People who film themselves on bikes, skis and trips keep telling us they can't see whether they're in the shot. So I'd like us to make a pocket 4K action camera: fixed wide lens, touch screen on the back, and a second, smaller screen facing forward. It records sound, beeps at you, writes to a microSD card (15 x 11 x 1 mm) and charges over USB-C, and it must take any standard plug, whose body can be 12.35 x 6.5 mm. Plan on 100,000 a year.

Over everything that sticks out, keep it within 70 mm wide, 50 high and 35 deep, and under 90 g with its battery. Smaller sells better. The rear screen should be at least 2 inches, the front one at least 1 inch, and the view at least 110 degrees with none of the camera in it. I want 70 minutes of recording on a charge, then a battery swap by hand, outdoors, without the battery dropping in the snow. In a room at 25 °C it should record until the battery is flat, and the cell may never pass 60 °C. Power and record each get a button that clicks at 1 to 3 N within half a millimetre and doesn't rattle.

It'll live with sand, dust and pocket fluff; diving gets a separate case later. It has to take 100 g knocks, a 30 N thumb on a button, a 20 N shove on the charging plug, and 50 N on the lens end from the front or the side. We have our own moulding, toolroom and assembly lines, plus the usual suppliers for die casting, machining, turning, pressing, plating, painting, rubber, cut sheet, springs, glass, circuit boards, displays and cells.

**Design reasoning**

## What the brief turns into

- **Power.** Processor 1.6 W, sensor 0.45 W, two screens, radio, card and converter losses: about 3.4 W. Seventy minutes needs 3.4 × 70/60 = 4.0 Wh.
- **Heat.** The skin is about 0.011 m². At 14 W/m²K in still air it runs 3.4/(0.011 × 14) = 22 K over the room, whatever is inside.
- **Knock.** A 27 g battery at 100 g pushes its door with 26 N.
- **Direct loads.** 30 N on a button, 20 N on the plug, 50 N on the lens end.

Positions below are depths behind the front face.

## Fitting a lens, a battery and two screens

| Choice | Taken | Alternative | Why it loses |
|---|---|---|---|
| Battery | Beside the lens, behind the front screen | Same pack behind the lens | Glass to back of board 24.75, pack 10.2, rear screen 2.35: 37.3 mm before any wall; the limit is 35 |
| | | Thin pack across the back | Lies between processor and screen, the hottest place |
| Front face | Screen beside the lens | Screen above the lens | Frame 31 + ring 22.5 = 53.5 mm with the 1.3 inch screen; the limit is 50. A 1 inch screen of the same shape would fit, but its 25.6 + 22.5 = 48 mm still makes the body taller than 46 |
| Body | Middle shell, front cover, rear bezel | Two half shells | A seam at half depth cuts both button holes, the port and the door opening |
| Battery exit | Base | Back | The 58.4 x 36.9 touch glass leaves only 4.5 mm above and below it |
| Lens end | Ring and cover glass on the front cover | Bare lens | 50 N would go through the lens into the sensor's board |

The rear screen sets the body's width, 62.5 mm, and the battery its height, 46; the body is 21.1 mm deep. A pack of 9.6 cm³ likely holds 900 mAh, which stops at 60 minutes with the rear screen lit. The 4.0 Wh takes about 11.2 cm³, so the pack is 31 x 35.5 x 10.2 mm. One main board, at 15.6, carries the sensor and sockets in front and the processor behind.

## Keeping knocks out of the focus

The M12 x 0.5 lens screws into a holder on the sensor's own board. A domed glass, 18 mm across and 1 thick, sits on a lip in the aluminium ring. Glass and ring clear the lens by more than 0.5 mm, so a push goes into the front cover as long as that bows less, which isn't worked out yet.

The ring's mouth is dished to 20.8 mm. It clears the lens's 127° as long as the entrance pupil lies within about 3.9 mm of the lens's front.

A 50 N side push at the ring's end tips the cover: 50 × 9.65/44.5 = 11 N on its top hook. The squeezed thermal pads add their push, and what the hook holds is still to be calculated.

## Getting heat to the skin

A 0.4 mm aluminium spreader evens out the processor's heat behind the board, with 0.55 mm of air before the screen. A 0.6 mm aluminium bridge leads heat from the board to the front cover and ring. Its soft pads are squeezed 0.25 to 0.35 mm with the cover home. I estimate it takes 10 K off the board, to be tested. The pack's own thermistor lets the processor stop recording before the cell passes 60 °C.

While recording, the rear screen sleeps between touches, which saves about 0.4 W. Lit, it would let the cell peak near 63 °C; asleep, the peak is near 25 + 38 × 3.0/3.4 = 59 °C, to be tested. The processor also stops recording before the touch glass reaches 48 °C. It goes by its own temperature sensor, matched to the glass on samples; that too is to be tested.

## Battery bay and door

The pack slides into a chassis open toward the base. A foam pad holds it with about 2 N, seven times its weight. When the door opens, the contacts' 3 N may push it out by up to 0.7 mm; it then stays until drawn out by its pull tab. A corner rib stops it going in reversed. Three contact leaves go back 0.7 mm. Two ribs stop the pack 0.3 further in, inside the leaves' 1.2 stroke.

The door swings 97° on a steel pin. In the knock its latch carries 26 × 18.3/34.9 = 14 N. The bolt sits 0.8 mm behind the shell's edge and draws back 1.2. The spring gives 2.2 N fitted and 3.8 N drawn right back.

## Buttons, port and sound

Each cap moves 0.15 mm to the switch and 0.15 more to the click. A rubber strip holds the cap's flange against the wall. The switch boards lie on the chassis walls. Taking 30 N as a cantilever 3.0 mm from the bay floor, 10 mm wide and 1.1 thick, gives 90/2.0 = 45 MPa, close to PC-ABS's yield of about 55. The rails beside the board help.

The port opening is 12.9 x 7.1. Its TPU cover grips with a rib 0.2 oversize per side and hangs on a tether. A moulded box behind the socket takes the plug's push.

The microphone's silicone boot presses the core toward the power button with roughly 10 N. Two skids on the chassis meet the shell wall and keep that button's gap.

## Pieces, materials and processes

At 100,000 a year, moulds and dies pay for themselves.

| Piece | Material | Process | What it asks of the shape |
|---|---|---|---|
| Shell | PC-ABS | Moulded, four slides | Drafted inside, catches as grooves open to a rim |
| Front cover, rear bezel | PC-ABS | Moulded, hook slides | Barbs point outward; strain 1.5 × 1 × 0.45/4.9² = 2.8% |
| Chassis, inner plate, caps | PC-ABS | Moulded | 0.5° draft and pilot holes in chassis and plate |
| Battery door | PC-ABS | Moulded, two pins for the bore, then heat-staked | Studs with stock for their heads |
| Latch | Acetal | Moulded | One flat parting |
| Lens holder | PBT-GF30 | Moulded, then tapped | Run-out below the thread |
| Lens ring | Aluminium 6061 | Turned from tube, anodised | Round, edges broken |
| Port cover / microphone boot | TPU / silicone | Moulded / pressed | Small undercuts only |
| Light pipes | Clear PC | Moulded | Gate away from the end faces |
| Spreader, heat bridge | Aluminium 1050 | Stamped | Bridge: bend radius one thickness, with relief |
| Latch retainer | Stainless 304 | Stamped, tumbled | Flat |
| Latch spring | Stainless 304 | Coiled | 0.25 wire, 1.5 outside |
| Window / backings / pads and grip | PC / EPDM / foam, silicone | Steel-rule die | Plain outlines |
| Main and switch boards | FR4 | Etched, placed, reflowed | Clear rings round the main board's screws |

Bought: lens, cover glass, infrared filter, both displays, battery, its connector, sockets, chips, switches, microphone, speaker, hinge pin and eleven 1.6 x 6 screws.

## Order of assembly

1. Populate the main board, screw on the holder with its filter, focus the lens through a master cover glass, and glue it.
2. Put the caps into the shell from inside and stick their backings over them.
3. Fit grip, switch boards and speaker to the chassis. Add inner plate and heat bridge with five screws, then front display and microphone.
4. Solder the leads, plug in the front display, and close this frame on the board.
5. Slide the core in from the front. Add the spreader from behind and drive four screws.
6. Glue the light pipes into the bezel, bond in the rear screen, plug it in and snap the bezel on.
7. Build the door, stake its retainer, and pin it into the shell.
8. Draw in the port cover's tether by its tail.
9. Bond ring, glass, window and light pipes to the front cover, and snap it on. Insert the battery and test.

## Check against the brief

| Target | Verdict |
|---|---|
| 70 x 50 x 35 mm | Met: 62.9 x 46.4 x 29.45 over buttons and glass |
| Under 90 g | Not shown: about 87 g with the battery is an estimate, only 3 g under; a sample is to be weighed |
| Screens 2 and 1 inch | Met: 2.33 and 1.3 |
| View 110°, no camera in it | Angle met on the lens's rating, 127°. A clear view needs the pupil within 3.9 mm of the lens's front: the lens's supplier must confirm that, or the ring's mouth must widen |
| 70 minutes | Not shown: by estimate 900 × 11.2/9.6 = 1,050 mAh, or 4.0 Wh, gives 70 minutes with the rear screen lit, with nothing to spare, and 80 with it asleep. The pack's supplier must confirm it, for a cold and a worn pack too, and in still air at 25 °C the touch glass's cut-out comes first |
| Record until flat at 25 °C | **Missed, probably.** With the rear screen asleep the cell stays near 59 °C, but the touch glass would reach 25 + 35 × 3.0/3.4 = 56 °C, so its cut-out stops recording first |
| Cell below 60 °C | By the cut-out; to be tested |
| Battery swap by hand | To be tested: 3.8 N plus friction is firm for a thumbnail, and may need a softer spring. Against dropping, the foam's estimated 2 N faces 0.26 N of weight; try it cold and worn |
| Button 1 to 3 N, 0.5 mm | Met on the switch's rating: 1.6 N plus a few tenths from the rubber, at 0.30 mm. Rattle to be tested: the rubber preloads the cap outward, but it has 0.15 mm of side play |
| Plug 12.35 x 6.5 | Met for a plug body with rounded corners: 0.27 mm or more per side |
| microSD card | Met: standard socket, slot 11.2 x 1.1 mm for a card 11 x 1, reached through the door |
| Sound, beep, charging | Microphone, speaker and USB-C socket are drawn, their sound to be tested; the charging circuit isn't in the model yet |
| 100 g, 30 N, 20 N, 50 N | To be tested; the button's wall has little margin. The latch retainer's bending under 14 N, the front cover's bow under 50 N and what its top hook holds must be worked out first |
| Sand, dust and fluff | Open: dust passes the door's unsealed 0.2 mm gap, and sand the speaker's 1 mm slots. A seal and a mesh must be added, then tested |

Weak spot, not settled:

- Port and buttons are meant to keep out dust, but neither they nor the door keep out water. The buyer must be asked whether rain and melting snow count; if so, all three and the snapped seams need watertight seals, and the speaker and microphone openings waterproof membranes.

## A pack to settle, hot at the back

Both points hold up release, and the model below has no cure for the second yet.

- The 1,050 mAh in 11.2 cm³ is my estimate; settle it with the pack's supplier, and weigh a sample against the 90 g limit, before tools are cut.
- Without its cut-out, the touch glass may reach 60 °C or more in still air with the rear screen lit, which is hot to hold and can burn. The cut-out is set below 48 °C, the limit in IEC 62368-1 for surfaces held over a minute; recording until flat at 25 °C then leaves at most 3.4 × 23/35 = 2.2 W, so the frame rate must drop as the glass warms, and whether 4K still runs on that is open.

design.py (build123d, millimetres) builds the pieces and their assembly, and ends with product, the parts list, where each made piece names the folder of its shop programs. Its other words: bodies: what moves as one, the first standing still; joins: how the copies of a body hold; joints: a tree, each at 0 in the pose drawn; after: joints that move first; holds_by: the pair that keeps a setting, or hand, or load; lifted: off the floor for this move; stops: copies that meet at the end of a range; followers: pushed along until they touch; springs: their two ends; cables: drawn only; order: each copy with the way it comes from, and how far; show: about six seconds of the product at work; comes_out: pulls right out; bends: pressed aside as the other moves; yearly: how many are made in a year; spec: the ratings, loads, sizes and flows of such a product; turn: leaves its place by turning. Part 1 of 2:

FILE: design.py
"""Dual-screen action camera.

Housing pieces are drawn as seen from behind: x across (the port is at -x), y up from
the middle, z the depth behind the front face. CAMERA stands that frame on the floor.
"""
from math import radians, tan

from build123d import *


# Body
HEIGHT, DEPTH, CORNER = 46, 21.1, 3
WIDTH = 62.5
FRONT_SEAM, REAR_SEAM, SEAM_EDGE = 1.9, 19.55, 0.15
FRONT_BEVEL, REAR_BEVEL = (1.2, 1.5), (0.8, 0.45)  # depth, inset
WALL, FACE, RIB, DRAFT, PCB = 1.5, 1.2, 1.1, 0.5, 0.8
INNER_X, INNER_Y = WIDTH / 2 - WALL, HEIGHT / 2 - WALL
SLOPE = tan(radians(DRAFT))

# Lens
LENS_X, LENS_Y = -16, 7  # place across the front
RING_D, RING_FRONT, RING_EDGE = 22.5, -7.75, 0.45
COLLAR_TOP, PAD_D, PAD_TOP, PAD_INSET = -1.9, 27.2, -0.35, 1.3
DOME_R, DOME_TIP = 20, -8.35
DOME_D, DOME_T, DOME_SEAT, DOME_BORE = 18, 1, -5.6, 18.2  # cover glass, bonded all round on the ring's lip
SPIGOT_D, SPIGOT_L, RING_BORE, RING_MOUTH, RING_LIP = 20, FACE - COLLAR_TOP, 18, 15.8, 1
DISH_D, RING_DISH = 20.8, 1.4  # clear of the 127 degree field
GLASS_D, GLASS_R, HEAD_D, HEAD_Z, LENS_TIP, LENS_END = 12, 14, 14, (-5.4, -1), -6.5, 10
LENS_THREAD, LENS_PITCH = 12, 0.5  # M12 x 0.5 board-lens mount
HOLDER_W, HOLDER_H, HOLDER_BASE, THREAD_L, EAR_PITCH = 14.4, 11, 3.6, 6, 18
TAP_DRILL, BORE_L = LENS_THREAD - LENS_PITCH, THREAD_L + 1
CHAMBER, CHAMBER_H, APERTURE, FILTER = 12, 2.2, 9, (10.5, 10.5, 0.3)

# Screens and lamps
FRAME_H, FRAME_TOP = 31, -0.65
FRAME_X, FRAME_W, WINDOW, FRONT_LCD = 12.8, 33.7, (31.8, 28.8, 0.65), (29.2, 26.2, 1.5)  # standard 1.3 inch panel
REAR_GLASS, REAR_LCD, REAR_LCD_X = (58.4, 36.9, 0.75), (54, 32, 1.6), -1  # 2.33 inch
WINDOW_R, FOAM, PAD_R, LIP_Z = 1.5, (20, 20, 0.5), 1, 19
FRONT_LAMPS, LAMP_SLOT, FRONT_PIPE_D = [(LENS_X + x, -12.6) for x in (-2.5, 2.5)], (3, 1.2), 1.6
REAR_LAMPS, REAR_PIPE_D, LAMP_GAP = [(27.3, 3), (27.3, 8)], 1.1, 0.9

# Port and microphone
PORT_Y, PORT_Z, PORT_SIZE, PORT_R, NAIL = -12.35, 8.4, (13.8, 10), 1, (0.8, 8)
PORT_LIP, OPENING, USB_Z = 0.7, (12.9, 7.1), 9.2  # clears a 12.35 x 6.5 USB-C plug body
TETHER_AT, TETHER_D, TETHER_BARB, TETHER_PULL = (5.5, -3.95), 1.1, 1.9, 5
TETHER_CONE, TAIL_D, TAIL_L = 1.2, 0.9, 1.2  # the tail shows inside the wall before the barb binds
PORT_RIB, PORT_SQUEEZE, NAIL_RELIEF = 0.9, 0.2, 0.3
USB_MOUTH, USB_SHELL, USB_BASE = -29.5, (8.94, 3.26, 7.35), 10.4
MIC_Y, MIC_Z, MIC_HOLE, MIC_PITCH = 15.5, 10.6, 0.7, 1.35
MIC_D, MIC_H, MIC_PADS, BOOT_W, BOOT_T, BOOT_SQUEEZE = 4, 1.5, 1.7, 6, 3, 0.65
SPEAKER_X, SPEAKER_Z, SPEAKER, GASKET_T, GRILLE_PITCH = -2, 8.15, (8, 10, 2.5), 1.1, 2.2

# Buttons
BUTTON_Z, CAP_W, CAP_PROUD = 10.6, 9.5, 0.4
SHUTTER_X, POWER_Y, CAP_L, CAP_R, FLANGE, FLANGE_T = 16, 5, 12, 2, 0.8, 0.9
SWITCH, SWITCH_H, STROKE = (3.9, 2.9, 1), 1.5, 0.15
BACKING, BACKING_HOLE, BACKING_PRELOAD = (9, 14.7, 0.5), 3, 0.2  # rubber strip across the cap's hole
STEM_D, STEM_GAP, STEM_RIB = 2, 0.15, (5, 0.7)
PRESS = STEM_GAP + STROKE
KEY_SEAT, KEY_BOARD_W, KEY_PADS = -4.7, 10, [(-3.4, 5.5), (3.4, 5.5)]
RAIL_LIP, PLUNGER_Z, BACKING_Z = 0.6, KEY_SEAT + PCB + SWITCH_H, 0.05 - WALL

# Core
PLATE_Z, FLOOR_Z, BOARD_Z, LUG_T = (2.2, 3.1), (13.6, 14.5), 15.6, 1.4
LUG_Z = BOARD_Z + PCB
SPREADER_Z, SPREADER_T = LUG_Z + LUG_T, 0.4
BAY_X, BAY_Y = (-5.85, 25.45), (-19.35, 17.2)
BATTERY, BATTERY_AT, BATTERY_KEY, OVERTRAVEL = (31, 35.5, 10.2), (9.8, -1.85, 8.25), 2, 0.3
BATTERY_TOP = BATTERY_AT[1] + BATTERY[1] / 2
BATTERY_EDGE, BAY_LEAD, TAB_W = 0.8, 0.45, 5  # lead-ins and pull tab
GRIP_AT, GRIP, GRIP_SEAT = (19, 7), (8, 6, 1), 0.4  # foam, squeezed 35%, holds the battery with about 2 N
CONNECTOR_AT, CONNECTOR, CONTACT_PITCH = (5.9, 17.9), (6.6, 3, 6), 2  # standard 3-way battery connector
CONTACT_PRESS = 0.7  # how far the battery presses the leaves back
CONTACT_XS = [CONNECTOR_AT[0] + k * CONTACT_PITCH for k in (-1, 0, 1)]
SCREW_D, SCREW_L, SCREW_HEAD, PILOT, CLEAR, BOSS_D, EAR = 1.6, 6, (3, 0.3), 1.35, 1.9, 3.7, 2.2
RIGHT_POSTS, LEFT_POSTS = [(27.4, -17.4), (27.4, 17.4)], [(-22.5, 19.1), (-19.5, -19.1)]
SKID_W, SKID_LEAD = 2, 0.4
CORE_SCREWS = RIGHT_POSTS + LEFT_POSTS
PLATE_SCREWS = RIGHT_POSTS + [(-8, 18.7), (-8, -17.1)]
HOLDER_SCREWS = [(LENS_X, LENS_Y + s * EAR_PITCH / 2) for s in (-1, 1)]
BOARD_X, BOARD_Y, BOARD_R, HOOK_ROOM, CARD_TAB = 28.4, 19.6, 0.7, 0.9, 0.7
CHIP_AT, CHIP, SENSOR = (0, LENS_Y), (10, 10, 1), (10.7, 9.5, 1.2)
THERMAL_PAD = (*CHIP[:2], 0.5)
CARD_AT, CARD_SOCKET = (3.7, -11.6), (13.85, 15.95, 1.68)  # a card ends 1.8 inside when locked, 2.2 outside when ejected
FRONT_FLEX, REAR_FLEX, FLEX_PLUG = (-17.3, -7.7), (0, -13), 0.9
FLEX_SLOT_X, FLEX_SLOT_TOP = (-20.7, -18.7), -4.4  # the front screen's tail passes here
WIRE_PADS = {"shutter": [(SHUTTER_X + x, 18.5) for x, _ in KEY_PADS], "power": [(27.2, POWER_Y - x) for x, _ in KEY_PADS],
             "speaker": [(SPEAKER_X + x, 18.5) for x in (-1.2, 1.2)], "mic": [(-24.8, MIC_Y + y) for y in (0.9, -0.9)]}

# Heat bridge: from the board to the front cover and the lens ring
BRIDGE_T, BRIDGE_R, BRIDGE_EDGE, BRIDGE_X, BRIDGE_Y = 0.6, 0.6, 0.3, (-28, -3.4), 20.9
LEG_X, LEG_Y, FOOT_X, BRIDGE_PAD, PAD_FITTED = -7.7, (-10.6, -0.6), -13.9, (5, 10, 0.75), 0.5
BRIDGE_Z, BEND_X = PLATE_Z[0] - BRIDGE_T, LEG_X - BRIDGE_T - BRIDGE_R
BRIDGE_H, LENS_HOLE = BOARD_Z - PAD_FITTED - BRIDGE_Z, HEAD_D + 1
BRIDGE_SCREWS = [PLATE_SCREWS[2], LEFT_POSTS[1]]

GATE_POCKET, SHELL_GATE, DOOR_GATE = (4, 0.4), -19.5, 10  # room for a gate's stub

# Snap hooks: place on the inner wall and the way that the barb points
FRONT_HOOKS = [(6.6, INNER_Y, 90), (INNER_X, -4.8, 0), (-25, -INNER_Y, 270), (-INNER_X, 1.5, 180)]
RIGHT_HOOK, LEFT_HOOK = -10.3, 6.8
REAR_HOOKS = [(25.6, INNER_Y, 90), (-11.5, INNER_Y, 90), (INNER_X, RIGHT_HOOK, 0), (-14, -INNER_Y, 270), (-INNER_X, LEFT_HOOK, 180)]
HOOK_W, HOOK_T, BARB, BARB_L, FRONT_CATCH, REAR_CATCH, CATCH_PLAY = 3.5, 1, 0.45, 1.3, 6.5, 14.2, 0.12

# Battery door, measured from its hinge
HINGE_X, KNUCKLE, PIN_D, PIN_BORE, PIN_L, DOOR_SWING = -8.5, 1.5, 1, 1.1, 16, 97
HINGE_Y = KNUCKLE - HEIGHT / 2
DOOR_L, DOOR_GAP, DOOR_Z = 34.3, 0.2, (PLATE_Z[1], BOARD_Z)
DOOR_W = DOOR_Z[1] - DOOR_Z[0] - 2 * DOOR_GAP
DOOR_SKIN, DOOR_DECK, DOOR_TOP, CHANNEL = -0.5, 1.2, 1.9, 5.9
KNUCKLE_W = CHANNEL + 2 * FACE
KNUCKLE_Z = (sum(DOOR_Z) - KNUCKLE_W) / 2 - DOOR_GAP, (sum(DOOR_Z) + KNUCKLE_W) / 2 + DOOR_GAP
LATCH_X, THUMB_X, THUMB_W, THROW = (25.5, 35.3), (28, 32), 3.6, 1.2
SPRING_D, SPRING_WIRE, SPRING_L = 1.5, 0.25, 6
RETAINER_X, RETAINER_W, RETAINER_T, RETAINER_R = (18.5, 33.2), 11.8, 0.3, 0.8
STUDS, STUD_D, STUD_HEAD = [(x, y) for x in (20.5, 31.2) for y in (-4.2, 4.2)], 1.2, 2

CAMERA = Location(Plane((0, 0, HEIGHT / 2), x_dir=(0, 1, 0), z_dir=(1, 0, 0)))
PORT = Plane((-WIDTH / 2, PORT_Y, PORT_Z), x_dir=(0, 1, 0), z_dir=(1, 0, 0))
MIC = Plane((-WIDTH / 2, MIC_Y, MIC_Z), x_dir=(0, 1, 0), z_dir=(1, 0, 0))
GRILLE = Plane((SPEAKER_X, HEIGHT / 2, SPEAKER_Z), x_dir=(1, 0, 0), z_dir=(0, 1, 0))
SHUTTER = Plane((SHUTTER_X, HEIGHT / 2, BUTTON_Z), x_dir=(1, 0, 0), z_dir=(0, 1, 0))
POWER = Plane((WIDTH / 2, POWER_Y, BUTTON_Z), x_dir=(0, -1, 0), z_dir=(1, 0, 0))
DOOR = Plane((HINGE_X, HINGE_Y, sum(DOOR_Z) / 2), x_dir=(1, 0, 0), z_dir=(0, 1, 0))
UP = (Align.CENTER, Align.CENTER, Align.MIN)
CUT, CENTRE = Mode.SUBTRACT, [(0, 0)]


def span(middle, size):
    return middle - size / 2, middle + size / 2


def pull(sketch, zs, taper=0, mode=Mode.ADD):
    """Extrudes a sketch from zs[0] to zs[1], narrowing on the way by the draft angle taper."""
    start = Plane((0, 0, zs[0]), z_dir=(0, 0, zs[1] - zs[0]))
    with BuildPart() as solid:
        extrude(Pos(0, 0, zs[0]) * sketch, zs[1] - zs[0], dir=(0, 0, 1))
        if taper:
            draft(solid.faces().filter_by(Plane.XY, reverse=True), start, taper)
    add(solid.part, mode=mode)


def prism(xs, ys, zs, r=0, taper=0, mode=Mode.ADD):
    """A block, or pocket, between the given limits, with corner radius r."""
    size = abs(xs[1] - xs[0]), abs(ys[1] - ys[0])
    with BuildSketch() as outline, Locations((sum(xs) / 2, sum(ys) / 2)):
        RectangleRounded(*size, r) if r else Rectangle(*size)
    pull(outline.sketch, zs, taper, mode)


def posts(places, d, zs, taper=0, mode=Mode.ADD):
    """Round posts, or holes."""
    for place in places:
        with BuildSketch() as circle, Locations(place):
            Circle(d / 2)
        pull(circle.sketch, zs, taper, mode)


def inset(by, zs, taper=0, mode=Mode.ADD):
    """The body's outline, set in all round."""
    prism(span(0, WIDTH - 2 * by), span(0, HEIGHT - 2 * by), zs, CORNER - by, taper, mode)


def on_wall(hooks):
    return [Pos(x, y) * Rot(0, 0, angle) for x, y, angle in hooks]


def hook(root, catch):
    """A snap arm along z with its barb toward +x."""
    way = 1 if catch > root else -1
    tip = catch + way * BARB_L
    with BuildPart() as arm:
        prism((-HOOK_T - 0.05, -0.05), span(0, HOOK_W), (root, tip), taper=DRAFT)
        with BuildSketch(Plane.XZ):
            Polygon((-0.5, catch), (BARB, catch), (BARB, catch + way * 0.25), (-0.2, tip), (-0.5, tip), align=None)
        extrude(amount=HOOK_W / 2 - 0.1, both=True)
    return arm.part


def groove(catch, rim):
    """A groove in the inner wall, widening toward the far rim, whose end is a hook's catch."""
    with BuildPart() as channel:
        prism((-0.5, BARB + 0.03), span(0, HOOK_W + 0.3), (catch, rim))
        end = Plane((0, 0, catch), z_dir=(0, 0, catch - rim))
        draft(channel.faces().sort_by(Axis.X)[-1], end, DRAFT)
        draft(channel.faces().filter_by(Axis.Y) + channel.faces().filter_by(Axis.X), end, 3)
    return channel.part


def shell_room(rim, mode):
    """The shell's inside from one rim to the lugs."""
    inset(WALL - abs(LUG_Z - rim) * SLOPE, (rim, LUG_Z), DRAFT, mode)


def gasket_ramp(mode):
    """Leads the speaker's gasket in under the top wall."""
    with BuildPart(mode=Mode.PRIVATE) as ramp:
        with BuildSketch(Plane.YZ.offset(SPEAKER_X)):
            Polygon((INNER_Y, FRONT_SEAM), (INNER_Y + 0.6, FRONT_SEAM), (INNER_Y, PLATE_Z[1] + 0.3), align=None)
        extrude(amount=SPEAKER[0] / 2 + 0.5, both=True)
    add(ramp.part, mode=mode)


def make_shell():
    with BuildPart() as shell:
        inset(0, (FRONT_SEAM, REAR_SEAM))
        shell_room(FRONT_SEAM, CUT)
        shell_room(REAR_SEAM, CUT)
        gasket_ramp(CUT)
        with Locations(on_wall(FRONT_HOOKS)):
            add(groove(FRONT_CATCH, REAR_SEAM), mode=CUT)
        with Locations(on_wall(REAR_HOOKS)):
            add(groove(REAR_CATCH, FRONT_SEAM), mode=CUT)
        # lugs for the core
        with BuildSketch(Plane.XY.offset(LUG_Z)):
            with Locations([(x + 0.5, y) for x, y in RIGHT_POSTS]):
                RectangleRounded(2 * EAR + 1, 2 * EAR, 0.6)
            with Locations([(x, y + (0.5 if y > 0 else -0.5)) for x, y in LEFT_POSTS]):
                RectangleRounded(2 * EAR, 2 * EAR + 1, 0.6)
            with Locations(CORE_SCREWS):
                Circle(CLEAR / 2, mode=CUT)
        extrude(amount=LUG_T)
        # door opening, hinge lugs and the rib that ties them to the wall
        for end in (FRONT_SEAM, FRONT_SEAM + PIN_L):
            prism((HINGE_X - KNUCKLE - DOOR_GAP - FACE, HINGE_X), (HINGE_Y - 0.8, HINGE_Y + 1), (LUG_Z, end), taper=DRAFT)
        prism((HINGE_X, HINGE_X + DOOR_L + DOOR_GAP), (-HEIGHT / 2, -INNER_Y + 0.5), DOOR_Z, mode=CUT)
        prism(span(HINGE_X, 2 * (KNUCKLE + DOOR_GAP)), (-HEIGHT / 2, HINGE_Y + KNUCKLE), KNUCKLE_Z, mode=CUT)
        for zs in ((FRONT_SEAM, KNUCKLE_Z[0]), (KNUCKLE_Z[1], FRONT_SEAM + PIN_L)):
            posts([(HINGE_X, HINGE_Y)], 2 * KNUCKLE - 0.3, zs)
        posts([(HINGE_X, HINGE_Y)], PIN_BORE, (FRONT_SEAM, REAR_SEAM), mode=CUT)
        # finger scallop behind the card
        with BuildSketch(Plane.YZ.offset(CARD_AT[0])), Locations((-HEIGHT / 2, DOOR_Z[1])):
            Polygon((0, 0), (0.9, 0), (0, 2.4), align=None)
        extrude(amount=CARD_SOCKET[0] / 2, both=True, mode=CUT)
        # port recess with its nail notch, opening and tether hole
        with BuildSketch(PORT):
            RectangleRounded(PORT_SIZE[0] + 0.15, PORT_SIZE[1] + 0.15, PORT_R + 0.075)
            with Locations((-PORT_SIZE[0] / 2, 0)):
                RectangleRounded(2 * NAIL[0], NAIL[1], 0.5)
        extrude(amount=PORT_LIP, mode=CUT)
        with BuildSketch(PORT):
            with Locations((0, USB_Z - PORT_Z)):
                RectangleRounded(*OPENING, PORT_R)
            with Locations(TETHER_AT):
                Circle(TETHER_D / 2 + 0.1)
        with BuildSketch(MIC):
            Circle(MIC_HOLE / 2)
            with PolarLocations(MIC_PITCH, 4):
                Circle(MIC_HOLE / 2)
        extrude(amount=WALL + 0.2, mode=CUT)
        with BuildSketch(SHUTTER, POWER):
            RectangleRounded(CAP_L + 0.3, CAP_W + 0.3, CAP_R + 0.15)
        with BuildSketch(GRILLE), GridLocations(GRILLE_PITCH, 0, 3, 1):
            SlotOverall(5, 1, rotation=90)
        extrude(amount=-WALL - 0.2, mode=CUT)
    return shell.part


def make_front_cover():
    lens = [(LENS_X, LENS_Y)]
    with BuildPart() as cover:
        inset(0, (0, FRONT_SEAM))
        chamfer(cover.edges().group_by(Axis.Z)[-1], SEAM_EDGE)
        face = cover.faces().sort_by(Axis.Z)[0]
        chamfer(face.edges(), *FRONT_BEVEL[::-1], reference=face)
        fillet(cover.edges().group_by(Axis.Z)[0], 3)
        # raised frame round the front screen
        prism(span(FRAME_X, FRAME_W), span(0, FRAME_H), (FRAME_TOP, FACE / 2), 2.5)
        fillet(cover.edges().group_by(Axis.Z)[0], 0.4)
        # pad and collar under the lens ring
        with BuildSketch(Plane.XY.offset(PAD_TOP)):
            with Locations(lens):
                Circle(PAD_D / 2)
            RectangleRounded(WIDTH - 2 * PAD_INSET, HEIGHT - 2 * PAD_INSET, CORNER - PAD_INSET, mode=Mode.INTERSECT)
        extrude(amount=FACE)
        posts(lens, RING_D, (COLLAR_TOP, PAD_TOP))
        fillet(cover.edges().filter_by(GeomType.CIRCLE).filter_by(lambda e: abs(e.radius - RING_D / 2) < 0.01).sort_by(Axis.Z)[-1], 0.3)
        inset(WALL, (FACE, FRONT_SEAM), mode=CUT)
        prism(span(SHELL_GATE, GATE_POCKET[0]), (-HEIGHT / 2, -INNER_Y), (FRONT_SEAM - GATE_POCKET[1], FRONT_SEAM), mode=CUT)
        posts(lens, SPIGOT_D + 0.1, (COLLAR_TOP, FACE), mode=CUT)
        # the window lies on a ledge 1 wide all round
        prism(span(FRAME_X, WINDOW[0] + 0.3), span(0, WINDOW[1] + 0.3), (FRAME_TOP, FRAME_TOP + WINDOW[2]), WINDOW_R + 0.15, mode=CUT)
        prism(span(FRAME_X, FRONT_LCD[0] + 0.6), span(0, FRONT_LCD[1] + 0.6), (FRAME_TOP, FACE), 0.5, mode=CUT)
        with BuildSketch(), Locations(FRONT_LAMPS):
            SlotOverall(LAMP_SLOT[0] + 0.15, LAMP_SLOT[1] + 0.15)
        extrude(amount=FACE, mode=CUT)
        with Locations(on_wall(FRONT_HOOKS)):
            add(hook(FACE, FRONT_CATCH + CATCH_PLAY))
            with Locations((0, 0, FACE)):  # ties the arm's root to the rim
                Box(0.4, HOOK_W, FRONT_SEAM - FACE, align=UP)
    return cover.part


def make_rear_bezel():
    ledge = DEPTH - REAR_GLASS[2]
    with BuildPart() as bezel:
        inset(0, (REAR_SEAM, DEPTH))
        chamfer(bezel.edges().group_by(Axis.Z)[0], SEAM_EDGE)
        face = bezel.faces().sort_by(Axis.Z)[-1]
        chamfer(face.edges(), *REAR_BEVEL[::-1], reference=face)
        inset(WALL + 0.05, (LIP_Z, REAR_SEAM))
        prism(span(0, REAR_GLASS[0] + 0.3), span(0, REAR_GLASS[1] + 0.3), (ledge, DEPTH), 1.65, mode=CUT)
        prism(span(REAR_LCD_X, REAR_LCD[0] + 0.4), span(0, REAR_LCD[1] + 0.4), (LIP_Z, ledge), 0.4, mode=CUT)
        prism(span(HINGE_X, 2), (0.05 - INNER_Y, RIB - INNER_Y), (LIP_Z, FRONT_SEAM + PIN_L + 0.3))  # stops the hinge pin
        posts(REAR_LAMPS, REAR_PIPE_D + 0.15, (LIP_Z, ledge), mode=CUT)
        with Locations(on_wall(REAR_HOOKS)):
            add(hook(LIP_Z, REAR_CATCH - CATCH_PLAY))
    return bezel.part

def make_lens_ring():
    """The seat lies on z = 0, the front toward -z."""
    r, front, ledge = RING_D / 2, RING_FRONT - COLLAR_TOP, DOME_SEAT - COLLAR_TOP
    with BuildPart() as ring:
        with BuildSketch(Plane.XZ):
            Polygon((RING_BORE / 2, SPIGOT_L), (RING_BORE / 2, ledge + RING_LIP), (RING_MOUTH / 2, ledge + RING_LIP), (RING_MOUTH / 2, ledge),
                    (DOME_BORE / 2, ledge), (DOME_BORE / 2, front + RING_DISH), (DISH_D / 2, front), (r - RING_EDGE, front), (r, front + RING_EDGE),
                    (r, -SEAM_EDGE), (r - SEAM_EDGE, 0), (SPIGOT_D / 2, 0), (SPIGOT_D / 2, SPIGOT_L - 0.3), (SPIGOT_D / 2 - 0.3, SPIGOT_L), align=None)
        revolve(axis=Axis.Z)
    return ring.part


def nail_relief(reach, mode):
    """Room for a nail under the cover's lip, as far in as the rib."""
    prism((-reach, -OPENING[0] / 2 - PORT_SQUEEZE), span(0, NAIL[1]), (PORT_LIP - NAIL_RELIEF, PORT_LIP), mode=mode)

def make_port_cover():
    barb = WALL + TETHER_PULL
    with BuildPart() as cover:
        prism(span(0, PORT_SIZE[0]), span(0, PORT_SIZE[1]), (0, PORT_LIP), PORT_R)
        with BuildSketch(Plane.XY.offset(PORT_LIP)), Locations((0, USB_Z - PORT_Z)):  # gripping rib
            RectangleRounded(*(size + 2 * PORT_SQUEEZE for size in OPENING), PORT_R + PORT_SQUEEZE)
            RectangleRounded(*(size + 2 * (PORT_SQUEEZE - PORT_RIB) for size in OPENING), 0.5, mode=CUT)
        extrude(amount=PORT_RIB)
        chamfer(cover.faces().sort_by(Axis.Z)[-1].outer_wire().edges(), 0.35)
        nail_relief(PORT_SIZE[0] / 2, CUT)
        posts([TETHER_AT], TETHER_D, (PORT_LIP, barb))
        with Locations((*TETHER_AT, barb)):
            Cone(TETHER_BARB / 2, TAIL_D / 2, TETHER_CONE, align=UP)
        posts([TETHER_AT], TAIL_D, (barb, barb + TETHER_CONE + TAIL_L))
    return cover.part


def backing_room(mode):
    """The cap's hollow, open to the front and the back for the rubber strip."""
    prism(span(0, BACKING[0] + 0.6), span(0, 2 * CAP_W), (-WALL - FLANGE_T, CAP_PROUD - FACE), taper=3, mode=mode)


def make_button_cap():
    """The shell's outer face lies on z = 0."""
    ceiling = CAP_PROUD - FACE
    with BuildPart() as cap:
        prism(span(0, CAP_L), span(0, CAP_W), (-WALL, CAP_PROUD), CAP_R)
        fillet(cap.edges().group_by(Axis.Z)[-1], 0.3)
        prism(span(0, CAP_L + 2 * FLANGE), span(0, CAP_W), (-WALL, -WALL - FLANGE_T), CAP_R)
        backing_room(CUT)
        # the cross rests on the rubber; the coned stem passes through it to the switch
        with BuildSketch(Plane.XY.offset(ceiling)):
            Rectangle(*STEM_RIB)
            Rectangle(*STEM_RIB, rotation=90)
        extrude(amount=BACKING_Z - BACKING_PRELOAD - ceiling)
        posts(CENTRE, STEM_D, (ceiling, PLUNGER_Z + STEM_GAP))
        chamfer(cap.edges(Select.LAST).sort_by(Axis.Z)[0], 0.4)
    return cap.part


def make_button_backing():
    """Stuck to the wall at both ends, it keeps the cap in its hole and returns it; drawn flat, into the cap's cross."""
    with BuildPart() as backing:
        add(make_sheet(BACKING, PAD_R))
        posts(CENTRE, BACKING_HOLE, (0, BACKING[2]), mode=CUT)
    return backing.part


def rail():
    """A pair of lipped rails that take a switch board; the shell's outer face lies on y = 0."""
    x, lip, root = KEY_BOARD_W / 2 + 0.1, KEY_SEAT + PCB + 0.15, KEY_SEAT - 0.5
    with BuildPart() as rails:
        with BuildSketch(mode=Mode.PRIVATE) as section:
            Polygon((x, root), (x + RIB, root), (x + RIB, lip + RAIL_LIP), (x - 0.7, lip + RAIL_LIP), (x - 0.7, lip), (x, lip), align=None)
        pull(section.sketch, (FLOOR_Z[0], PLATE_Z[1]), DRAFT)
        mirror(about=Plane.YZ)
        prism(span(0, 2 * (x + RIB)), (root, lip + RAIL_LIP), FLOOR_Z)
        prism(span(0, 2 * (x - 0.7)), (lip, lip + RAIL_LIP), FLOOR_Z, mode=CUT)
    return rails.part


def connector_notch(mode):
    """Room in the bay's floor and roof for the battery connector."""
    prism(span(CONNECTOR_AT[0], CONNECTOR[0] + 0.8), (BATTERY_TOP - 1.2, BOARD_Y), (FLOOR_Z[1], BOARD_Z - CONNECTOR[2] - 0.3), taper=3, mode=mode)


def make_chassis():
    """The battery bay, open to the front and to the door."""
    (left, right), (low, roof), front = BAY_X, BAY_Y, PLATE_Z[1]
    with BuildPart() as chassis:
        with BuildSketch(mode=Mode.PRIVATE) as walls:
            Polygon((left - RIB, low), (left, low), (left, roof), (right, roof), (right, low),
                    (right + RIB, low), (right + RIB, roof + RIB), (left - RIB, roof + RIB), align=None)
        pull(walls.sketch, (FLOOR_Z[0], front), DRAFT)
        prism((left - RIB, right + RIB), (low, roof + RIB), FLOOR_Z)
        with BuildSketch(Plane.XZ.offset(-low)):  # keeps the battery from going in reversed
            Polygon((left - 0.2, FLOOR_Z[0]), (left - 0.2, FLOOR_Z[0] - BATTERY_KEY - 0.2), (left + BATTERY_KEY, FLOOR_Z[0]), align=None)
        extrude(amount=low - roof - 0.2)
        for y, flare in ((low, BAY_LEAD), (low + 2 * BAY_LEAD, -BAY_LEAD)):  # lead-in on floor, key and left wall
            with BuildSketch(Plane.XZ.offset(-y)):
                x, z = left - flare, FLOOR_Z[0] + flare
                Polygon((x, front), (right, front), (right, z), (x + BATTERY_KEY, z), (x, z - BATTERY_KEY), align=None)
        loft(mode=CUT)
        for x in (left + 2, right - 2):  # stop the battery before the contacts take a set
            prism(span(x, RIB), (BATTERY_TOP + OVERTRAVEL, roof + RIB / 2), (FLOOR_Z[0], front), taper=DRAFT)
        with Locations(Pos(SHUTTER_X, HEIGHT / 2), Pos(WIDTH / 2, POWER_Y) * Rot(0, 0, -90)):
            add(rail())
        posts(PLATE_SCREWS, BOSS_D, (FLOOR_Z[1], front), DRAFT)
        posts(RIGHT_POSTS, BOSS_D, (FLOOR_Z[1], BOARD_Z))
        for x, y in RIGHT_POSTS:  # skids bear on the wall against the microphone boot's push, and set the power key's gap
            with BuildSketch(Plane.XZ.offset(-y)):
                Polygon((x, FLOOR_Z[0]), (INNER_X, FLOOR_Z[0]), (INNER_X, FLOOR_Z[1]), (INNER_X - SKID_LEAD, BOARD_Z), (x, BOARD_Z), align=None)
            extrude(amount=SKID_W / 2, both=True)
        posts(PLATE_SCREWS, PILOT, (front, front + SCREW_L), DRAFT, CUT)
        posts(PLATE_SCREWS, PILOT, (BOARD_Z, front + SCREW_L + 1), DRAFT, CUT)
        prism(span(CARD_AT[0], CARD_SOCKET[0] + 1), (low - 2, CARD_AT[1] + CARD_SOCKET[1] / 2 + 1), FLOOR_Z, 1, mode=CUT)
        connector_notch(CUT)
        # sunken seat for the foam that grips the battery
        for more, z, mode in ((2, FLOOR_Z[1], Mode.ADD), (0.4, FLOOR_Z[0], CUT)):
            prism(span(GRIP_AT[0], GRIP[0] + more), span(GRIP_AT[1], GRIP[1] + more), (z, z + GRIP_SEAT), PAD_R, mode=mode)
    return chassis.part


def tether_notch(mode):
    """Room in the port well for the tether's barb."""
    prism(span(RIB / 2 - INNER_X, RIB + 1.6), span(PORT_Y + TETHER_AT[0], TETHER_BARB + 0.8), (PLATE_Z[0], PORT_Z + TETHER_AT[1] + 1.2), taper=3, mode=mode)


def make_inner_plate():
    """Closes the bay, and carries the front screen, the port well and the microphone."""
    front, back = PLATE_Z
    edge, tower = -INNER_X + 0.15, -INNER_X + BOOT_T - BOOT_SQUEEZE
    tall, (_, low) = (back, FLOOR_Z[1]), LEFT_POSTS[1]
    stop, high = USB_MOUTH + USB_SHELL[2] + 0.03, PORT_Y + PORT_SIZE[0] / 2 + 1.6
    with BuildPart() as plate:
        inset(WALL + 0.05, PLATE_Z)
        # box round the USB socket, tied to the lower post: its back wall takes a plug's push, its cheeks the pull
        prism((edge, edge + RIB), (low - RIB / 2 - 0.2, high), tall, taper=DRAFT)
        prism((stop, stop + RIB), (low, high), tall, taper=DRAFT)
        prism((edge + RIB / 2, stop + RIB / 2), (high - RIB, high), tall, taper=DRAFT)
        prism((edge + RIB / 2, LEFT_POSTS[1][0]), span(low, RIB), (back, MIC_Z), taper=DRAFT)
        prism((edge - 1, edge + RIB + 0.5), span(PORT_Y, USB_SHELL[0] + 0.5), (FLOOR_Z[1], USB_Z - USB_SHELL[1] / 2 - 0.2), taper=DRAFT, mode=CUT)
        tether_notch(CUT)
        # pocket for the microphone's boot, tied to the upper post
        prism((tower + RIB / 2, LEFT_POSTS[0][0]), span(MIC_Y + (BOOT_W + RIB) / 2, RIB + 0.1), tall, taper=DRAFT)
        prism((edge, tower + RIB), span(MIC_Y, BOOT_W + 2 * RIB), tall, taper=DRAFT)
        prism((edge - 1, tower + 0.04), span(MIC_Y, BOOT_W + 0.1), (FLOOR_Z[1], MIC_Z - BOOT_W / 2), taper=DRAFT, mode=CUT)
        prism((edge - 1, tower - 0.04), span(MIC_Y, BOOT_W - 1.2), (MIC_Z, back), taper=DRAFT, mode=CUT)
        prism((tower - 1, tower + RIB + 1), span(MIC_Y, MIC_D - 1), (FLOOR_Z[1], MIC_Z - 1), taper=DRAFT, mode=CUT)
        prism((tower + 0.1, tower + RIB + 0.2), (PORT_Y + PORT_SIZE[0] / 2 + 0.5, MIC_Y - BOOT_W / 2 - 0.3), (back, back + 2.5))  # stiffens the strip beside the lens
        posts(LEFT_POSTS, BOSS_D, (back, BOARD_Z), DRAFT)
        posts(LEFT_POSTS, PILOT, (BOARD_Z, BOARD_Z - SCREW_L + 1), DRAFT, CUT)
        posts(LEFT_POSTS, PILOT, (front, front + SCREW_L + 0.5), DRAFT, CUT)
        with BuildSketch(Plane.XY.offset(front)), Locations((FRAME_X, 0)):  # four lugs place the front screen
            Rectangle(FRONT_LCD[0] + 2, 5)
            Rectangle(5, FRONT_LCD[1] + 2)
            Rectangle(FRONT_LCD[0] + 0.2, FRONT_LCD[1] + 0.2, mode=CUT)
        extrude(amount=-FOAM[2] - 0.35)
        with BuildSketch(Plane.XY.offset(front)):
            with Locations((LENS_X, LENS_Y)):
                Circle(LENS_HOLE / 2)
            with Locations(PLATE_SCREWS):
                Circle(CLEAR / 2)
            with Locations(on_wall(FRONT_HOOKS)):
                RectangleRounded(2 * (HOOK_T + 0.6), HOOK_W + 0.6, 0.4)
            with Locations((HINGE_X, HINGE_Y)):
                RectangleRounded(2 * (KNUCKLE + FACE + 0.5), 2 * KNUCKLE + 0.2, 0.4)
            with Locations((0, INNER_Y)):  # the gated edge stands off the wall
                Rectangle(WIDTH, 1)
        extrude(amount=back - front, mode=CUT)
        # hatch for the screen's tail, the light pipes and the heat bridge's foot
        lamp_x, lamp_y = FRONT_LAMPS[1]
        prism((FLEX_SLOT_X[0], lamp_x + 1.3), (lamp_y - 1.3, FLEX_SLOT_TOP), PLATE_Z, 1, mode=CUT)
        prism((LENS_X - 1, LEG_X + 0.4), (LEG_Y[0] - 0.4, LENS_Y), PLATE_Z, 1, mode=CUT)
    return plate.part


def make_lens_holder(tapped=True):
    """Stands on the board at z = 0, with the lens toward +z."""
    ears = [(0, s * EAR_PITCH / 2) for s in (-1, 1)]
    with BuildPart() as holder:
        prism(span(0, HOLDER_W), span(0, HOLDER_W), (0, HOLDER_BASE), 1.5, DRAFT)
        posts(CENTRE, HOLDER_W - 0.1, (HOLDER_BASE, HOLDER_H), DRAFT)
        with BuildSketch():
            SlotCenterToCenter(EAR_PITCH, BOSS_D, rotation=90)
        extrude(amount=SCREW_L - PCB, taper=DRAFT)
        prism(span(0, CHAMBER), span(0, CHAMBER), (0, CHAMBER_H), 0.5, mode=CUT)
        posts(CENTRE, APERTURE, (0, HOLDER_H), mode=CUT)
        posts(CENTRE, TAP_DRILL - 0.2, (HOLDER_H, HOLDER_H - BORE_L), DRAFT, CUT)
        if tapped:
            posts(CENTRE, TAP_DRILL, (HOLDER_H, HOLDER_H - BORE_L), mode=CUT)
            posts(CENTRE, LENS_THREAD, (HOLDER_H, HOLDER_H - THREAD_L), mode=CUT)
        with Locations((0, 0, HOLDER_H - BORE_L)):
            Cone(0, TAP_DRILL / 2 - (0 if tapped else 0.2), TAP_DRILL / 2 * tan(radians(31)), align=(Align.CENTER, Align.CENTER, Align.MAX), mode=CUT)
        posts(ears, PILOT, (0, SCREW_L - PCB), mode=CUT)
    return holder.part


def make_door(staked=True):
    """The hinge is the y axis, the outside faces -z."""
    seat, back = LATCH_X[0] - SPRING_L, LATCH_X[0] - THROW - 0.2
    top = DOOR_DECK + RETAINER_T
    with BuildPart() as door:
        prism((KNUCKLE + 0.3, DOOR_L), span(0, DOOR_W), (-KNUCKLE, DOOR_SKIN))
        prism((0, DOOR_L), span(0, KNUCKLE_W), (-KNUCKLE, DOOR_SKIN))
        Cylinder(KNUCKLE, KNUCKLE_W, rotation=(90, 0, 0))
        for side in (-1, 1):
            prism((0, DOOR_L), (side * CHANNEL / 2, side * KNUCKLE_W / 2), (DOOR_SKIN, DOOR_TOP))
        prism((RETAINER_X[0] - 0.2, RETAINER_X[1] + 0.2), span(0, DOOR_W), (DOOR_DECK, DOOR_TOP), mode=CUT)
        prism((seat - RIB, back), span(0, SPRING_D + 0.2 + 2 * RIB), (DOOR_SKIN, DOOR_DECK))
        prism((seat, back), span(0, SPRING_D + 0.2), (DOOR_SKIN, DOOR_DECK), mode=CUT)
        prism((THUMB_X[0] - THROW, THUMB_X[1]), span(0, THUMB_W + 0.4), (-KNUCKLE, DOOR_SKIN), 0.5, mode=CUT)
        prism(span(DOOR_GATE, GATE_POCKET[0]), (DOOR_W / 2 - GATE_POCKET[1], DOOR_W / 2), (-KNUCKLE, DOOR_SKIN), mode=CUT)
        Cylinder(PIN_BORE / 2, DOOR_W, rotation=(90, 0, 0), mode=CUT)
        posts(STUDS, 2 * STUD_D, (DOOR_SKIN, DOOR_DECK))
        if staked:
            posts(STUDS, STUD_D, (DOOR_DECK, top))
            posts(STUDS, STUD_HEAD, (top, DOOR_TOP))
        else:
            posts(STUDS, STUD_D, (DOOR_DECK, top + (DOOR_TOP - top) * (STUD_HEAD / STUD_D) ** 2))
    return door.part


def make_latch():
    """Drawn in the door's frame."""
    (heel, tip), low, high = LATCH_X, DOOR_SKIN + 0.05, DOOR_DECK - 0.1
    bolt, shoulder = WALL - KNUCKLE, DOOR_L - 0.1
    with BuildPart() as latch:
        with BuildSketch(Plane.XZ):
            Polygon((heel, low), (shoulder, low), (shoulder, bolt), (tip, bolt), (tip, bolt + 0.2), (tip - 0.9, high), (heel, high), align=None)
        extrude(amount=CHANNEL / 2 - 0.1, both=True)
        prism(THUMB_X, span(0, THUMB_W), (low, -KNUCKLE + 0.05), 0.5)
        prism(span(sum(THUMB_X) / 2, 1.6), span(0, THUMB_W), (-KNUCKLE, DOOR_SKIN - 0.1), mode=CUT)  # nail groove
    return latch.part


def make_latch_spring():
    """The room that the fitted coil takes."""
    with BuildPart() as spring:
        Cylinder(SPRING_D / 2, SPRING_L, align=UP)
        Cylinder(SPRING_D / 2 - SPRING_WIRE, SPRING_L, align=UP, mode=CUT)
    return spring.part


def make_retainer():
    with BuildPart() as retainer:
        prism(RETAINER_X, span(0, RETAINER_W), (0, RETAINER_T), RETAINER_R)
        posts(STUDS, STUD_D + 0.1, (0, RETAINER_T), mode=CUT)
    return retainer.part


def core_outline():
    """Corners of the main board: an ear at each screw, a notch for each side hook to bend into, a tab under the card socket."""
    (right, y), ((top_x, top_y), (low_x, low_y)) = RIGHT_POSTS[1], LEFT_POSTS
    top_end, notch, half, tab = LENS_X + EAR, BOARD_X - HOOK_ROOM, HOOK_W / 2 + 0.5, span(CARD_AT[0], CARD_SOCKET[0] + 2)
    return [(right + EAR, -BOARD_Y), (right + EAR, EAR - y), (notch, EAR - y), (notch, RIGHT_HOOK + half), (BOARD_X, RIGHT_HOOK + half + HOOK_ROOM),
            (BOARD_X, y - EAR), (right + EAR, y - EAR), (right + EAR, BOARD_Y),
            (top_end, BOARD_Y), (top_end, top_y + EAR), (top_x - EAR, top_y + EAR), (top_x - EAR, BOARD_Y), (-BOARD_X, BOARD_Y),
            (-BOARD_X, LEFT_HOOK + half + HOOK_ROOM), (-notch, LEFT_HOOK + half), (-notch, LEFT_HOOK - half), (-BOARD_X, LEFT_HOOK - half - HOOK_ROOM),
            (-BOARD_X, -BOARD_Y), (low_x - EAR, -BOARD_Y), (low_x - EAR, low_y - EAR), (low_x + EAR, low_y - EAR), (low_x + EAR, -BOARD_Y),
            (tab[0] - CARD_TAB, -BOARD_Y), (tab[0], -BOARD_Y - CARD_TAB), (tab[1], -BOARD_Y - CARD_TAB), (tab[1] + CARD_TAB, -BOARD_Y)]


def spreader_outline():
    """The board's outline, cut back over the radio and round the rear screen's flex."""
    board, radio, flex = core_outline(), 11, span(REAR_FLEX[0], 13)
    return (board[:2] + [(radio, board[1][1]), (radio, board[6][1])] + board[6:-4]
            + [(flex[0], -BOARD_Y), (flex[0], REAR_FLEX[1] + 3), (flex[1], REAR_FLEX[1] + 3), (flex[1], -BOARD_Y)])


def make_main_board():
    with BuildPart() as board:
        with BuildSketch() as outline:
            Polygon(*core_outline(), align=None)
            fillet(outline.vertices(), BOARD_R - 0.2)
            with Locations(CORE_SCREWS + HOLDER_SCREWS):
                Circle(CLEAR / 2, mode=CUT)
        extrude(amount=PCB)
    return board.part


KEY_BOARD_Y = (BUTTON_Z - FLOOR_Z[0] + 0.1, BUTTON_Z - PLATE_Z[1] - 0.1)


def make_switch_board():
    with BuildPart() as board:
        prism(span(0, KEY_BOARD_W), KEY_BOARD_Y, (0, PCB), 0.5)
    return board.part


def make_spreader():
    with BuildPart() as spreader:
        with BuildSketch() as outline:
            Polygon(*spreader_outline(), align=None)
            fillet(outline.vertices(), BOARD_R)
            with Locations(CORE_SCREWS):
                Circle(CLEAR / 2, mode=CUT)
        extrude(amount=SPREADER_T)
    return spreader.part


def bridge_outline(leg_end):
    """Corners of the heat bridge's face, cut back round the lamps and the screen's tail, with its leg as far as leg_end."""
    (left, right), (slot_left, slot_right), (low, high) = BRIDGE_X, FLEX_SLOT_X, LEG_Y
    ear, lamps, relief = span(LEFT_POSTS[1][0], 2 * EAR), FRONT_LAMPS[0][1] - 2.1, BEND_X - 0.5
    return [(right, BRIDGE_Y), (left, BRIDGE_Y), (left, lamps), (ear[0], -BRIDGE_Y), (ear[1], -BRIDGE_Y), (ear[1], lamps), (slot_left, lamps),
            (slot_left, FLEX_SLOT_TOP), (slot_right, FLEX_SLOT_TOP), (slot_right, low), (leg_end, low), (leg_end, high),
            (relief, high), (relief, high + 1), (right, high + 1)]

def make_heat_bridge():
    """The face lies on z = 0 round the lens; the leg runs back to a foot on the main board."""
    with BuildPart() as bridge:
        with BuildSketch(Plane.XZ.offset(-LEG_Y[0])), Locations((LENS_X, BRIDGE_H / 2)):
            RectangleRounded(2 * (LEG_X - LENS_X), BRIDGE_H, BRIDGE_R + BRIDGE_T)
            RectangleRounded(2 * (LEG_X - LENS_X - BRIDGE_T), BRIDGE_H - 2 * BRIDGE_T, BRIDGE_R, mode=CUT)
        extrude(amount=LEG_Y[0] - LEG_Y[1])
        split(bisect_by=Plane.YZ.offset(FOOT_X))
        with BuildSketch() as face:
            Polygon(*bridge_outline(BEND_X), align=None)
            fillet(face.vertices().filter_by(lambda v: abs(v.X - BEND_X) > 0.01), BRIDGE_EDGE)
            with Locations((LENS_X, LENS_Y)):
                Circle(LENS_HOLE / 2, mode=CUT)
            with Locations(BRIDGE_SCREWS):
                Circle(CLEAR / 2, mode=CUT)
        extrude(amount=BRIDGE_T)
    return bridge.part


def make_sheet(size, r=0):
    """A flat piece or bought panel, lying on z = 0."""
    with BuildPart() as sheet:
        prism(span(0, size[0]), span(0, size[1]), (0, size[2]), r)
    return sheet.part


def make_front_window():
    return make_sheet(WINDOW, WINDOW_R)


def make_foam():
    return make_sheet(FOAM, PAD_R)


def make_thermal_pad():
    return make_sheet(THERMAL_PAD, PAD_R)


def make_bridge_pad():
    return make_sheet(BRIDGE_PAD, PAD_R)


def make_battery_grip():
    return make_sheet(GRIP, PAD_R)

def make_front_pipe():
    with BuildPart() as pipe:
        with BuildSketch():
            SlotOverall(*LAMP_SLOT)
        extrude(amount=FACE)
        posts(CENTRE, BOSS_D, (FACE, PLATE_Z[0]))
        posts(CENTRE, FRONT_PIPE_D, (PLATE_Z[0], BOARD_Z - LAMP_GAP), DRAFT)
    return pipe.part


def make_rear_pipe():
    """The collar lies against the bezel at z = 0."""
    with BuildPart() as pipe:
        posts(CENTRE, REAR_PIPE_D, (0, DEPTH - REAR_GLASS[2] - LIP_Z - 0.05))
        posts(CENTRE, REAR_PIPE_D + 0.7, (0, LUG_Z + LAMP_GAP - LIP_Z))
    return pipe.part


def make_mic_boot():
    """The face that seals on the shell lies on z = 0."""
    with BuildPart() as boot:
        prism(span(0, BOOT_W), (-BOOT_W / 2, BOARD_Z - MIC_Z), (0, BOOT_T), 0.5)
        with BuildSketch(Plane.YZ), Locations((BOARD_Z - MIC_Z, 0)):  # lead-in
            Polygon((0, 0), (0, BOOT_SQUEEZE + 0.2), (-1.5, 0), align=None)
        extrude(amount=BOOT_W / 2, both=True, mode=CUT)
        posts(CENTRE, MIC_D - 0.2, (0, BOOT_T), mode=CUT)
    return boot.part



def make_microphone():
    with BuildPart() as mic:
        Cylinder(MIC_D / 2, MIC_H, align=UP)
        posts([(-MIC_PADS / 2, 0), (MIC_PADS / 2, 0)], 0.9, (MIC_H, MIC_H + 0.2))
    return mic.part


def make_speaker_gasket():
    with BuildPart() as gasket:
        add(make_sheet((*SPEAKER[:2], GASKET_T), 1))
        prism(span(0, SPEAKER[0] - 2.4), span(0, SPEAKER[1] - 2.4), (0, GASKET_T), 0.5, mode=CUT)
    return gasket.part


def make_cover_glass():
    """A dome of even thickness with a ground seat: it shuts the ring, and keeps knocks off the lens."""
    with BuildPart() as glass:
        posts(CENTRE, DOME_D, (DOME_TIP, DOME_SEAT))
        chamfer(glass.edges().group_by(Axis.Z)[-1], 0.2)
        with Locations((0, 0, DOME_TIP + DOME_R)):
            Sphere(DOME_R, mode=Mode.INTERSECT)
            Sphere(DOME_R - DOME_T, mode=CUT)
    return glass.part


def make_lens_glass():
    """The elements as one body, with the domed one in front."""
    with BuildPart() as glass:
        posts(CENTRE, GLASS_D, (LENS_TIP, HEAD_Z[0] + 1.5))
        with Locations((0, 0, LENS_TIP + GLASS_R)):
            Sphere(GLASS_R, mode=Mode.INTERSECT)
        posts(CENTRE, APERTURE, (HEAD_Z[0], LENS_END))
    return glass.part


def make_lens_barrel():
    with BuildPart() as barrel:
        posts(CENTRE, HEAD_D, HEAD_Z)
        posts(CENTRE, LENS_THREAD, (HEAD_Z[1], LENS_END))
        posts(CENTRE, GLASS_D - 1, (HEAD_Z[0], HEAD_Z[0] + 1), mode=CUT)
        add(make_lens_glass(), mode=CUT)
    return barrel.part


def make_usb_socket():
    """USB-C receptacle, mouth 8.34 x 2.56 on z = 0, on a pedestal that reaches the board along +y."""
    wide, high, long = USB_SHELL
    with BuildPart() as socket:
        prism(span(0, wide), span(0, high), (0, long), 1.5)
        prism(span(0, USB_BASE), (0, BOARD_Z - USB_Z), (1.03, long))
        prism(span(0, 8.34), span(0, 2.56), (0, 6.2), 1.2, mode=CUT)
        prism(span(0, 6.69), span(0, 0.7), (1, 6.2))
    return socket.part


def make_card_socket():
    """Takes a microSD card, 15 x 11 x 1, from -y."""
    wide, long, high = CARD_SOCKET
    with BuildPart() as socket:
        add(make_sheet(CARD_SOCKET))
        prism(span(0, 11.2), (-long / 2, long / 2 - 1.5), span(high / 2, 1.1), mode=CUT)
    return socket.part


def make_switch_body():
    with BuildPart() as body:
        add(make_sheet(SWITCH))
        posts(CENTRE, 1.9, (0.3, SWITCH[2]), mode=CUT)
    return body.part


def make_switch_plunger():
    with BuildPart() as plunger:
        posts(CENTRE, 1.8, (0.3 + STROKE, SWITCH_H))
    return plunger.part


def make_contact():
    """A leaf of the battery connector, from its solder foot on z = 0; drawn free, into the battery, and without its fold in the housing."""
    nose = BATTERY_TOP - CONTACT_PRESS - CONNECTOR_AT[1]
    with BuildPart() as contact:
        with BuildSketch(Plane.YZ):
            with BuildLine():
                FilletPolyline((1.3, 0.1), (-0.1, 0.1), (-1, 1.2), (nose, 4.4), (-1, 5.4), radius=0.3)
            trace(line_width=0.2)
        extrude(amount=0.45, both=True)
    return contact.part


def make_connector():
    leaf = make_contact()
    with BuildPart() as housing:
        add(make_sheet(CONNECTOR))
        with GridLocations(CONTACT_PITCH, 0, 3, 1):
            add(leaf, mode=CUT)
        for x in (-CONTACT_PITCH, 0, CONTACT_PITCH):
            prism(span(x, 1.1), (-CONNECTOR[1] / 2, 0.5), (1.5, CONNECTOR[2] - 0.3), mode=CUT)
    return housing.part


def make_battery_pads():
    with BuildPart() as pads:
        for x in CONTACT_XS:
            prism(span(x - BATTERY_AT[0], CONTACT_PITCH - 0.3), (BATTERY[1] / 2 - 0.2, BATTERY[1] / 2), (1.2, 4.2))
    return pads.part


def make_battery_tab():
    """The pull tab: film on the pack's outer end, whose free end stands off between the door's rails."""
    with BuildPart() as tab:
        with BuildSketch(Plane.XY.offset(DOOR.origin.Z - BATTERY_AT[2])), Locations((1 - BATTERY[0] / 2, -BATTERY[1] / 2)):
            Polygon((0, 0), (0, -0.2), (4, -0.2), (13, -2), (13, -1.8), (4, 0), align=None)
        extrude(amount=TAB_W / 2, both=True)
    return tab.part


def make_battery():
    pads = make_battery_pads()
    with BuildPart() as battery:
        Box(*BATTERY)
        chamfer(battery.edges().filter_by(Axis.Y).group_by(Axis.X)[0].sort_by(Axis.Z)[-1], BATTERY_KEY)
        chamfer(battery.edges().group_by(Axis.Y)[-1], BATTERY_EDGE)
        add(pads, mode=CUT)
    return battery.part


def make_screw():
    with BuildPart() as screw:
        Cylinder(SCREW_HEAD[0] / 2, SCREW_HEAD[1], align=UP)
        posts(CENTRE, SCREW_D, (0, -SCREW_L))
        chamfer(screw.edges().group_by(Axis.Z)[0], 0.3)
        with BuildSketch(Plane.XY.offset(SCREW_HEAD[1])):
            Rectangle(1.3, 0.35)
            Rectangle(0.35, 1.3)
        extrude(amount=-0.7, mode=CUT)
    return screw.part


def make_hinge_pin():
    with BuildPart() as pin:
        Cylinder(PIN_D / 2, PIN_L, align=UP)
        chamfer(pin.edges().filter_by(GeomType.CIRCLE), 0.1)
    return pin.part


def at(x=0, y=0, z=0, frame=Plane.XY):
    """A place in the camera, or in one of its frames."""
    return CAMERA * frame.location * Pos(x, y, z)


FORWARD = Rot(0, 180, 0)
BUTTONS = (SHUTTER, POWER)
SPRING_AT = (LATCH_X[0] - SPRING_L, 0, (DOOR_SKIN + DOOR_DECK) / 2)
BOOT_Z, SPEAKER_SEAT = WALL - BOOT_SQUEEZE, BAY_Y[1] + RIB - HEIGHT / 2
MIC_BACK = BOOT_Z + BOOT_T
FRONT_LCD_Z, REAR_LCD_Z = PLATE_Z[0] - FOAM[2] - FRONT_LCD[2], DEPTH - REAR_GLASS[2] - REAR_LCD[2]
RING_PADS = [(LENS_X + side * (LENS_HOLE + BRIDGE_PAD[0]) / 2, LENS_Y) for side in (-1, 1)]

if __name__ == "__main__":
    screw, cap, contact, pad = make_screw(), make_button_cap(), make_contact(), make_bridge_pad()
    assembly = Compound(children=[
        at() * make_shell(),  # Shell-1
        at() * make_front_cover(),  # Front cover-1
        at() * make_rear_bezel(),  # Rear bezel-1
        at(LENS_X, LENS_Y, COLLAR_TOP) * make_lens_ring(),  # Lens ring-1
        at(LENS_X, LENS_Y) * make_cover_glass(),  # Cover glass-1
        at(frame=PORT) * make_port_cover(),  # Port cover-1
        *[at(frame=b) * cap for b in BUTTONS],  # Button cap
        *[at(z=BACKING_Z - BACKING[2], frame=b) * Rot(DRAFT, 0, 0) * make_button_backing() for b in BUTTONS],  # Button backing
        *[at(z=KEY_SEAT, frame=b) * make_switch_board() for b in BUTTONS],  # Switch board
        *[at(z=KEY_SEAT + PCB, frame=b) * make_switch_body() for b in BUTTONS],  # Switch body
        *[at(z=KEY_SEAT + PCB, frame=b) * make_switch_plunger() for b in BUTTONS],  # Switch plunger
        at() * make_chassis(),  # Chassis-1
        at() * make_inner_plate(),  # Inner plate-1
        at(z=BOARD_Z) * make_main_board(),  # Main board-1
        at(*CHIP_AT, LUG_Z) * make_sheet(CHIP),  # Processor-1
        at(*CHIP_AT, LUG_Z + CHIP[2]) * make_thermal_pad(),  # Thermal pad-1
        at(z=SPREADER_Z) * make_spreader(),  # Heat spreader-1
        at(z=BRIDGE_Z) * make_heat_bridge(),  # Heat bridge-1
        at((FOOT_X + BEND_X) / 2, sum(LEG_Y) / 2, BOARD_Z - PAD_FITTED) * pad,  # Bridge pad-1
        at(*RING_PADS[0], BRIDGE_Z) * FORWARD * pad,  # Bridge pad-2
        at(*RING_PADS[1], BRIDGE_Z) * FORWARD * pad,  # Bridge pad-3
        at(LENS_X, LENS_Y, BOARD_Z) * FORWARD * make_sheet(SENSOR),  # Image sensor-1
        at(LENS_X, LENS_Y, BOARD_Z) * FORWARD * make_lens_holder(),  # Lens holder-1
        at(LENS_X, LENS_Y, BOARD_Z - CHAMBER_H) * make_sheet(FILTER),  # Infrared filter-1
        at(LENS_X, LENS_Y) * make_lens_barrel(),  # Lens barrel-1
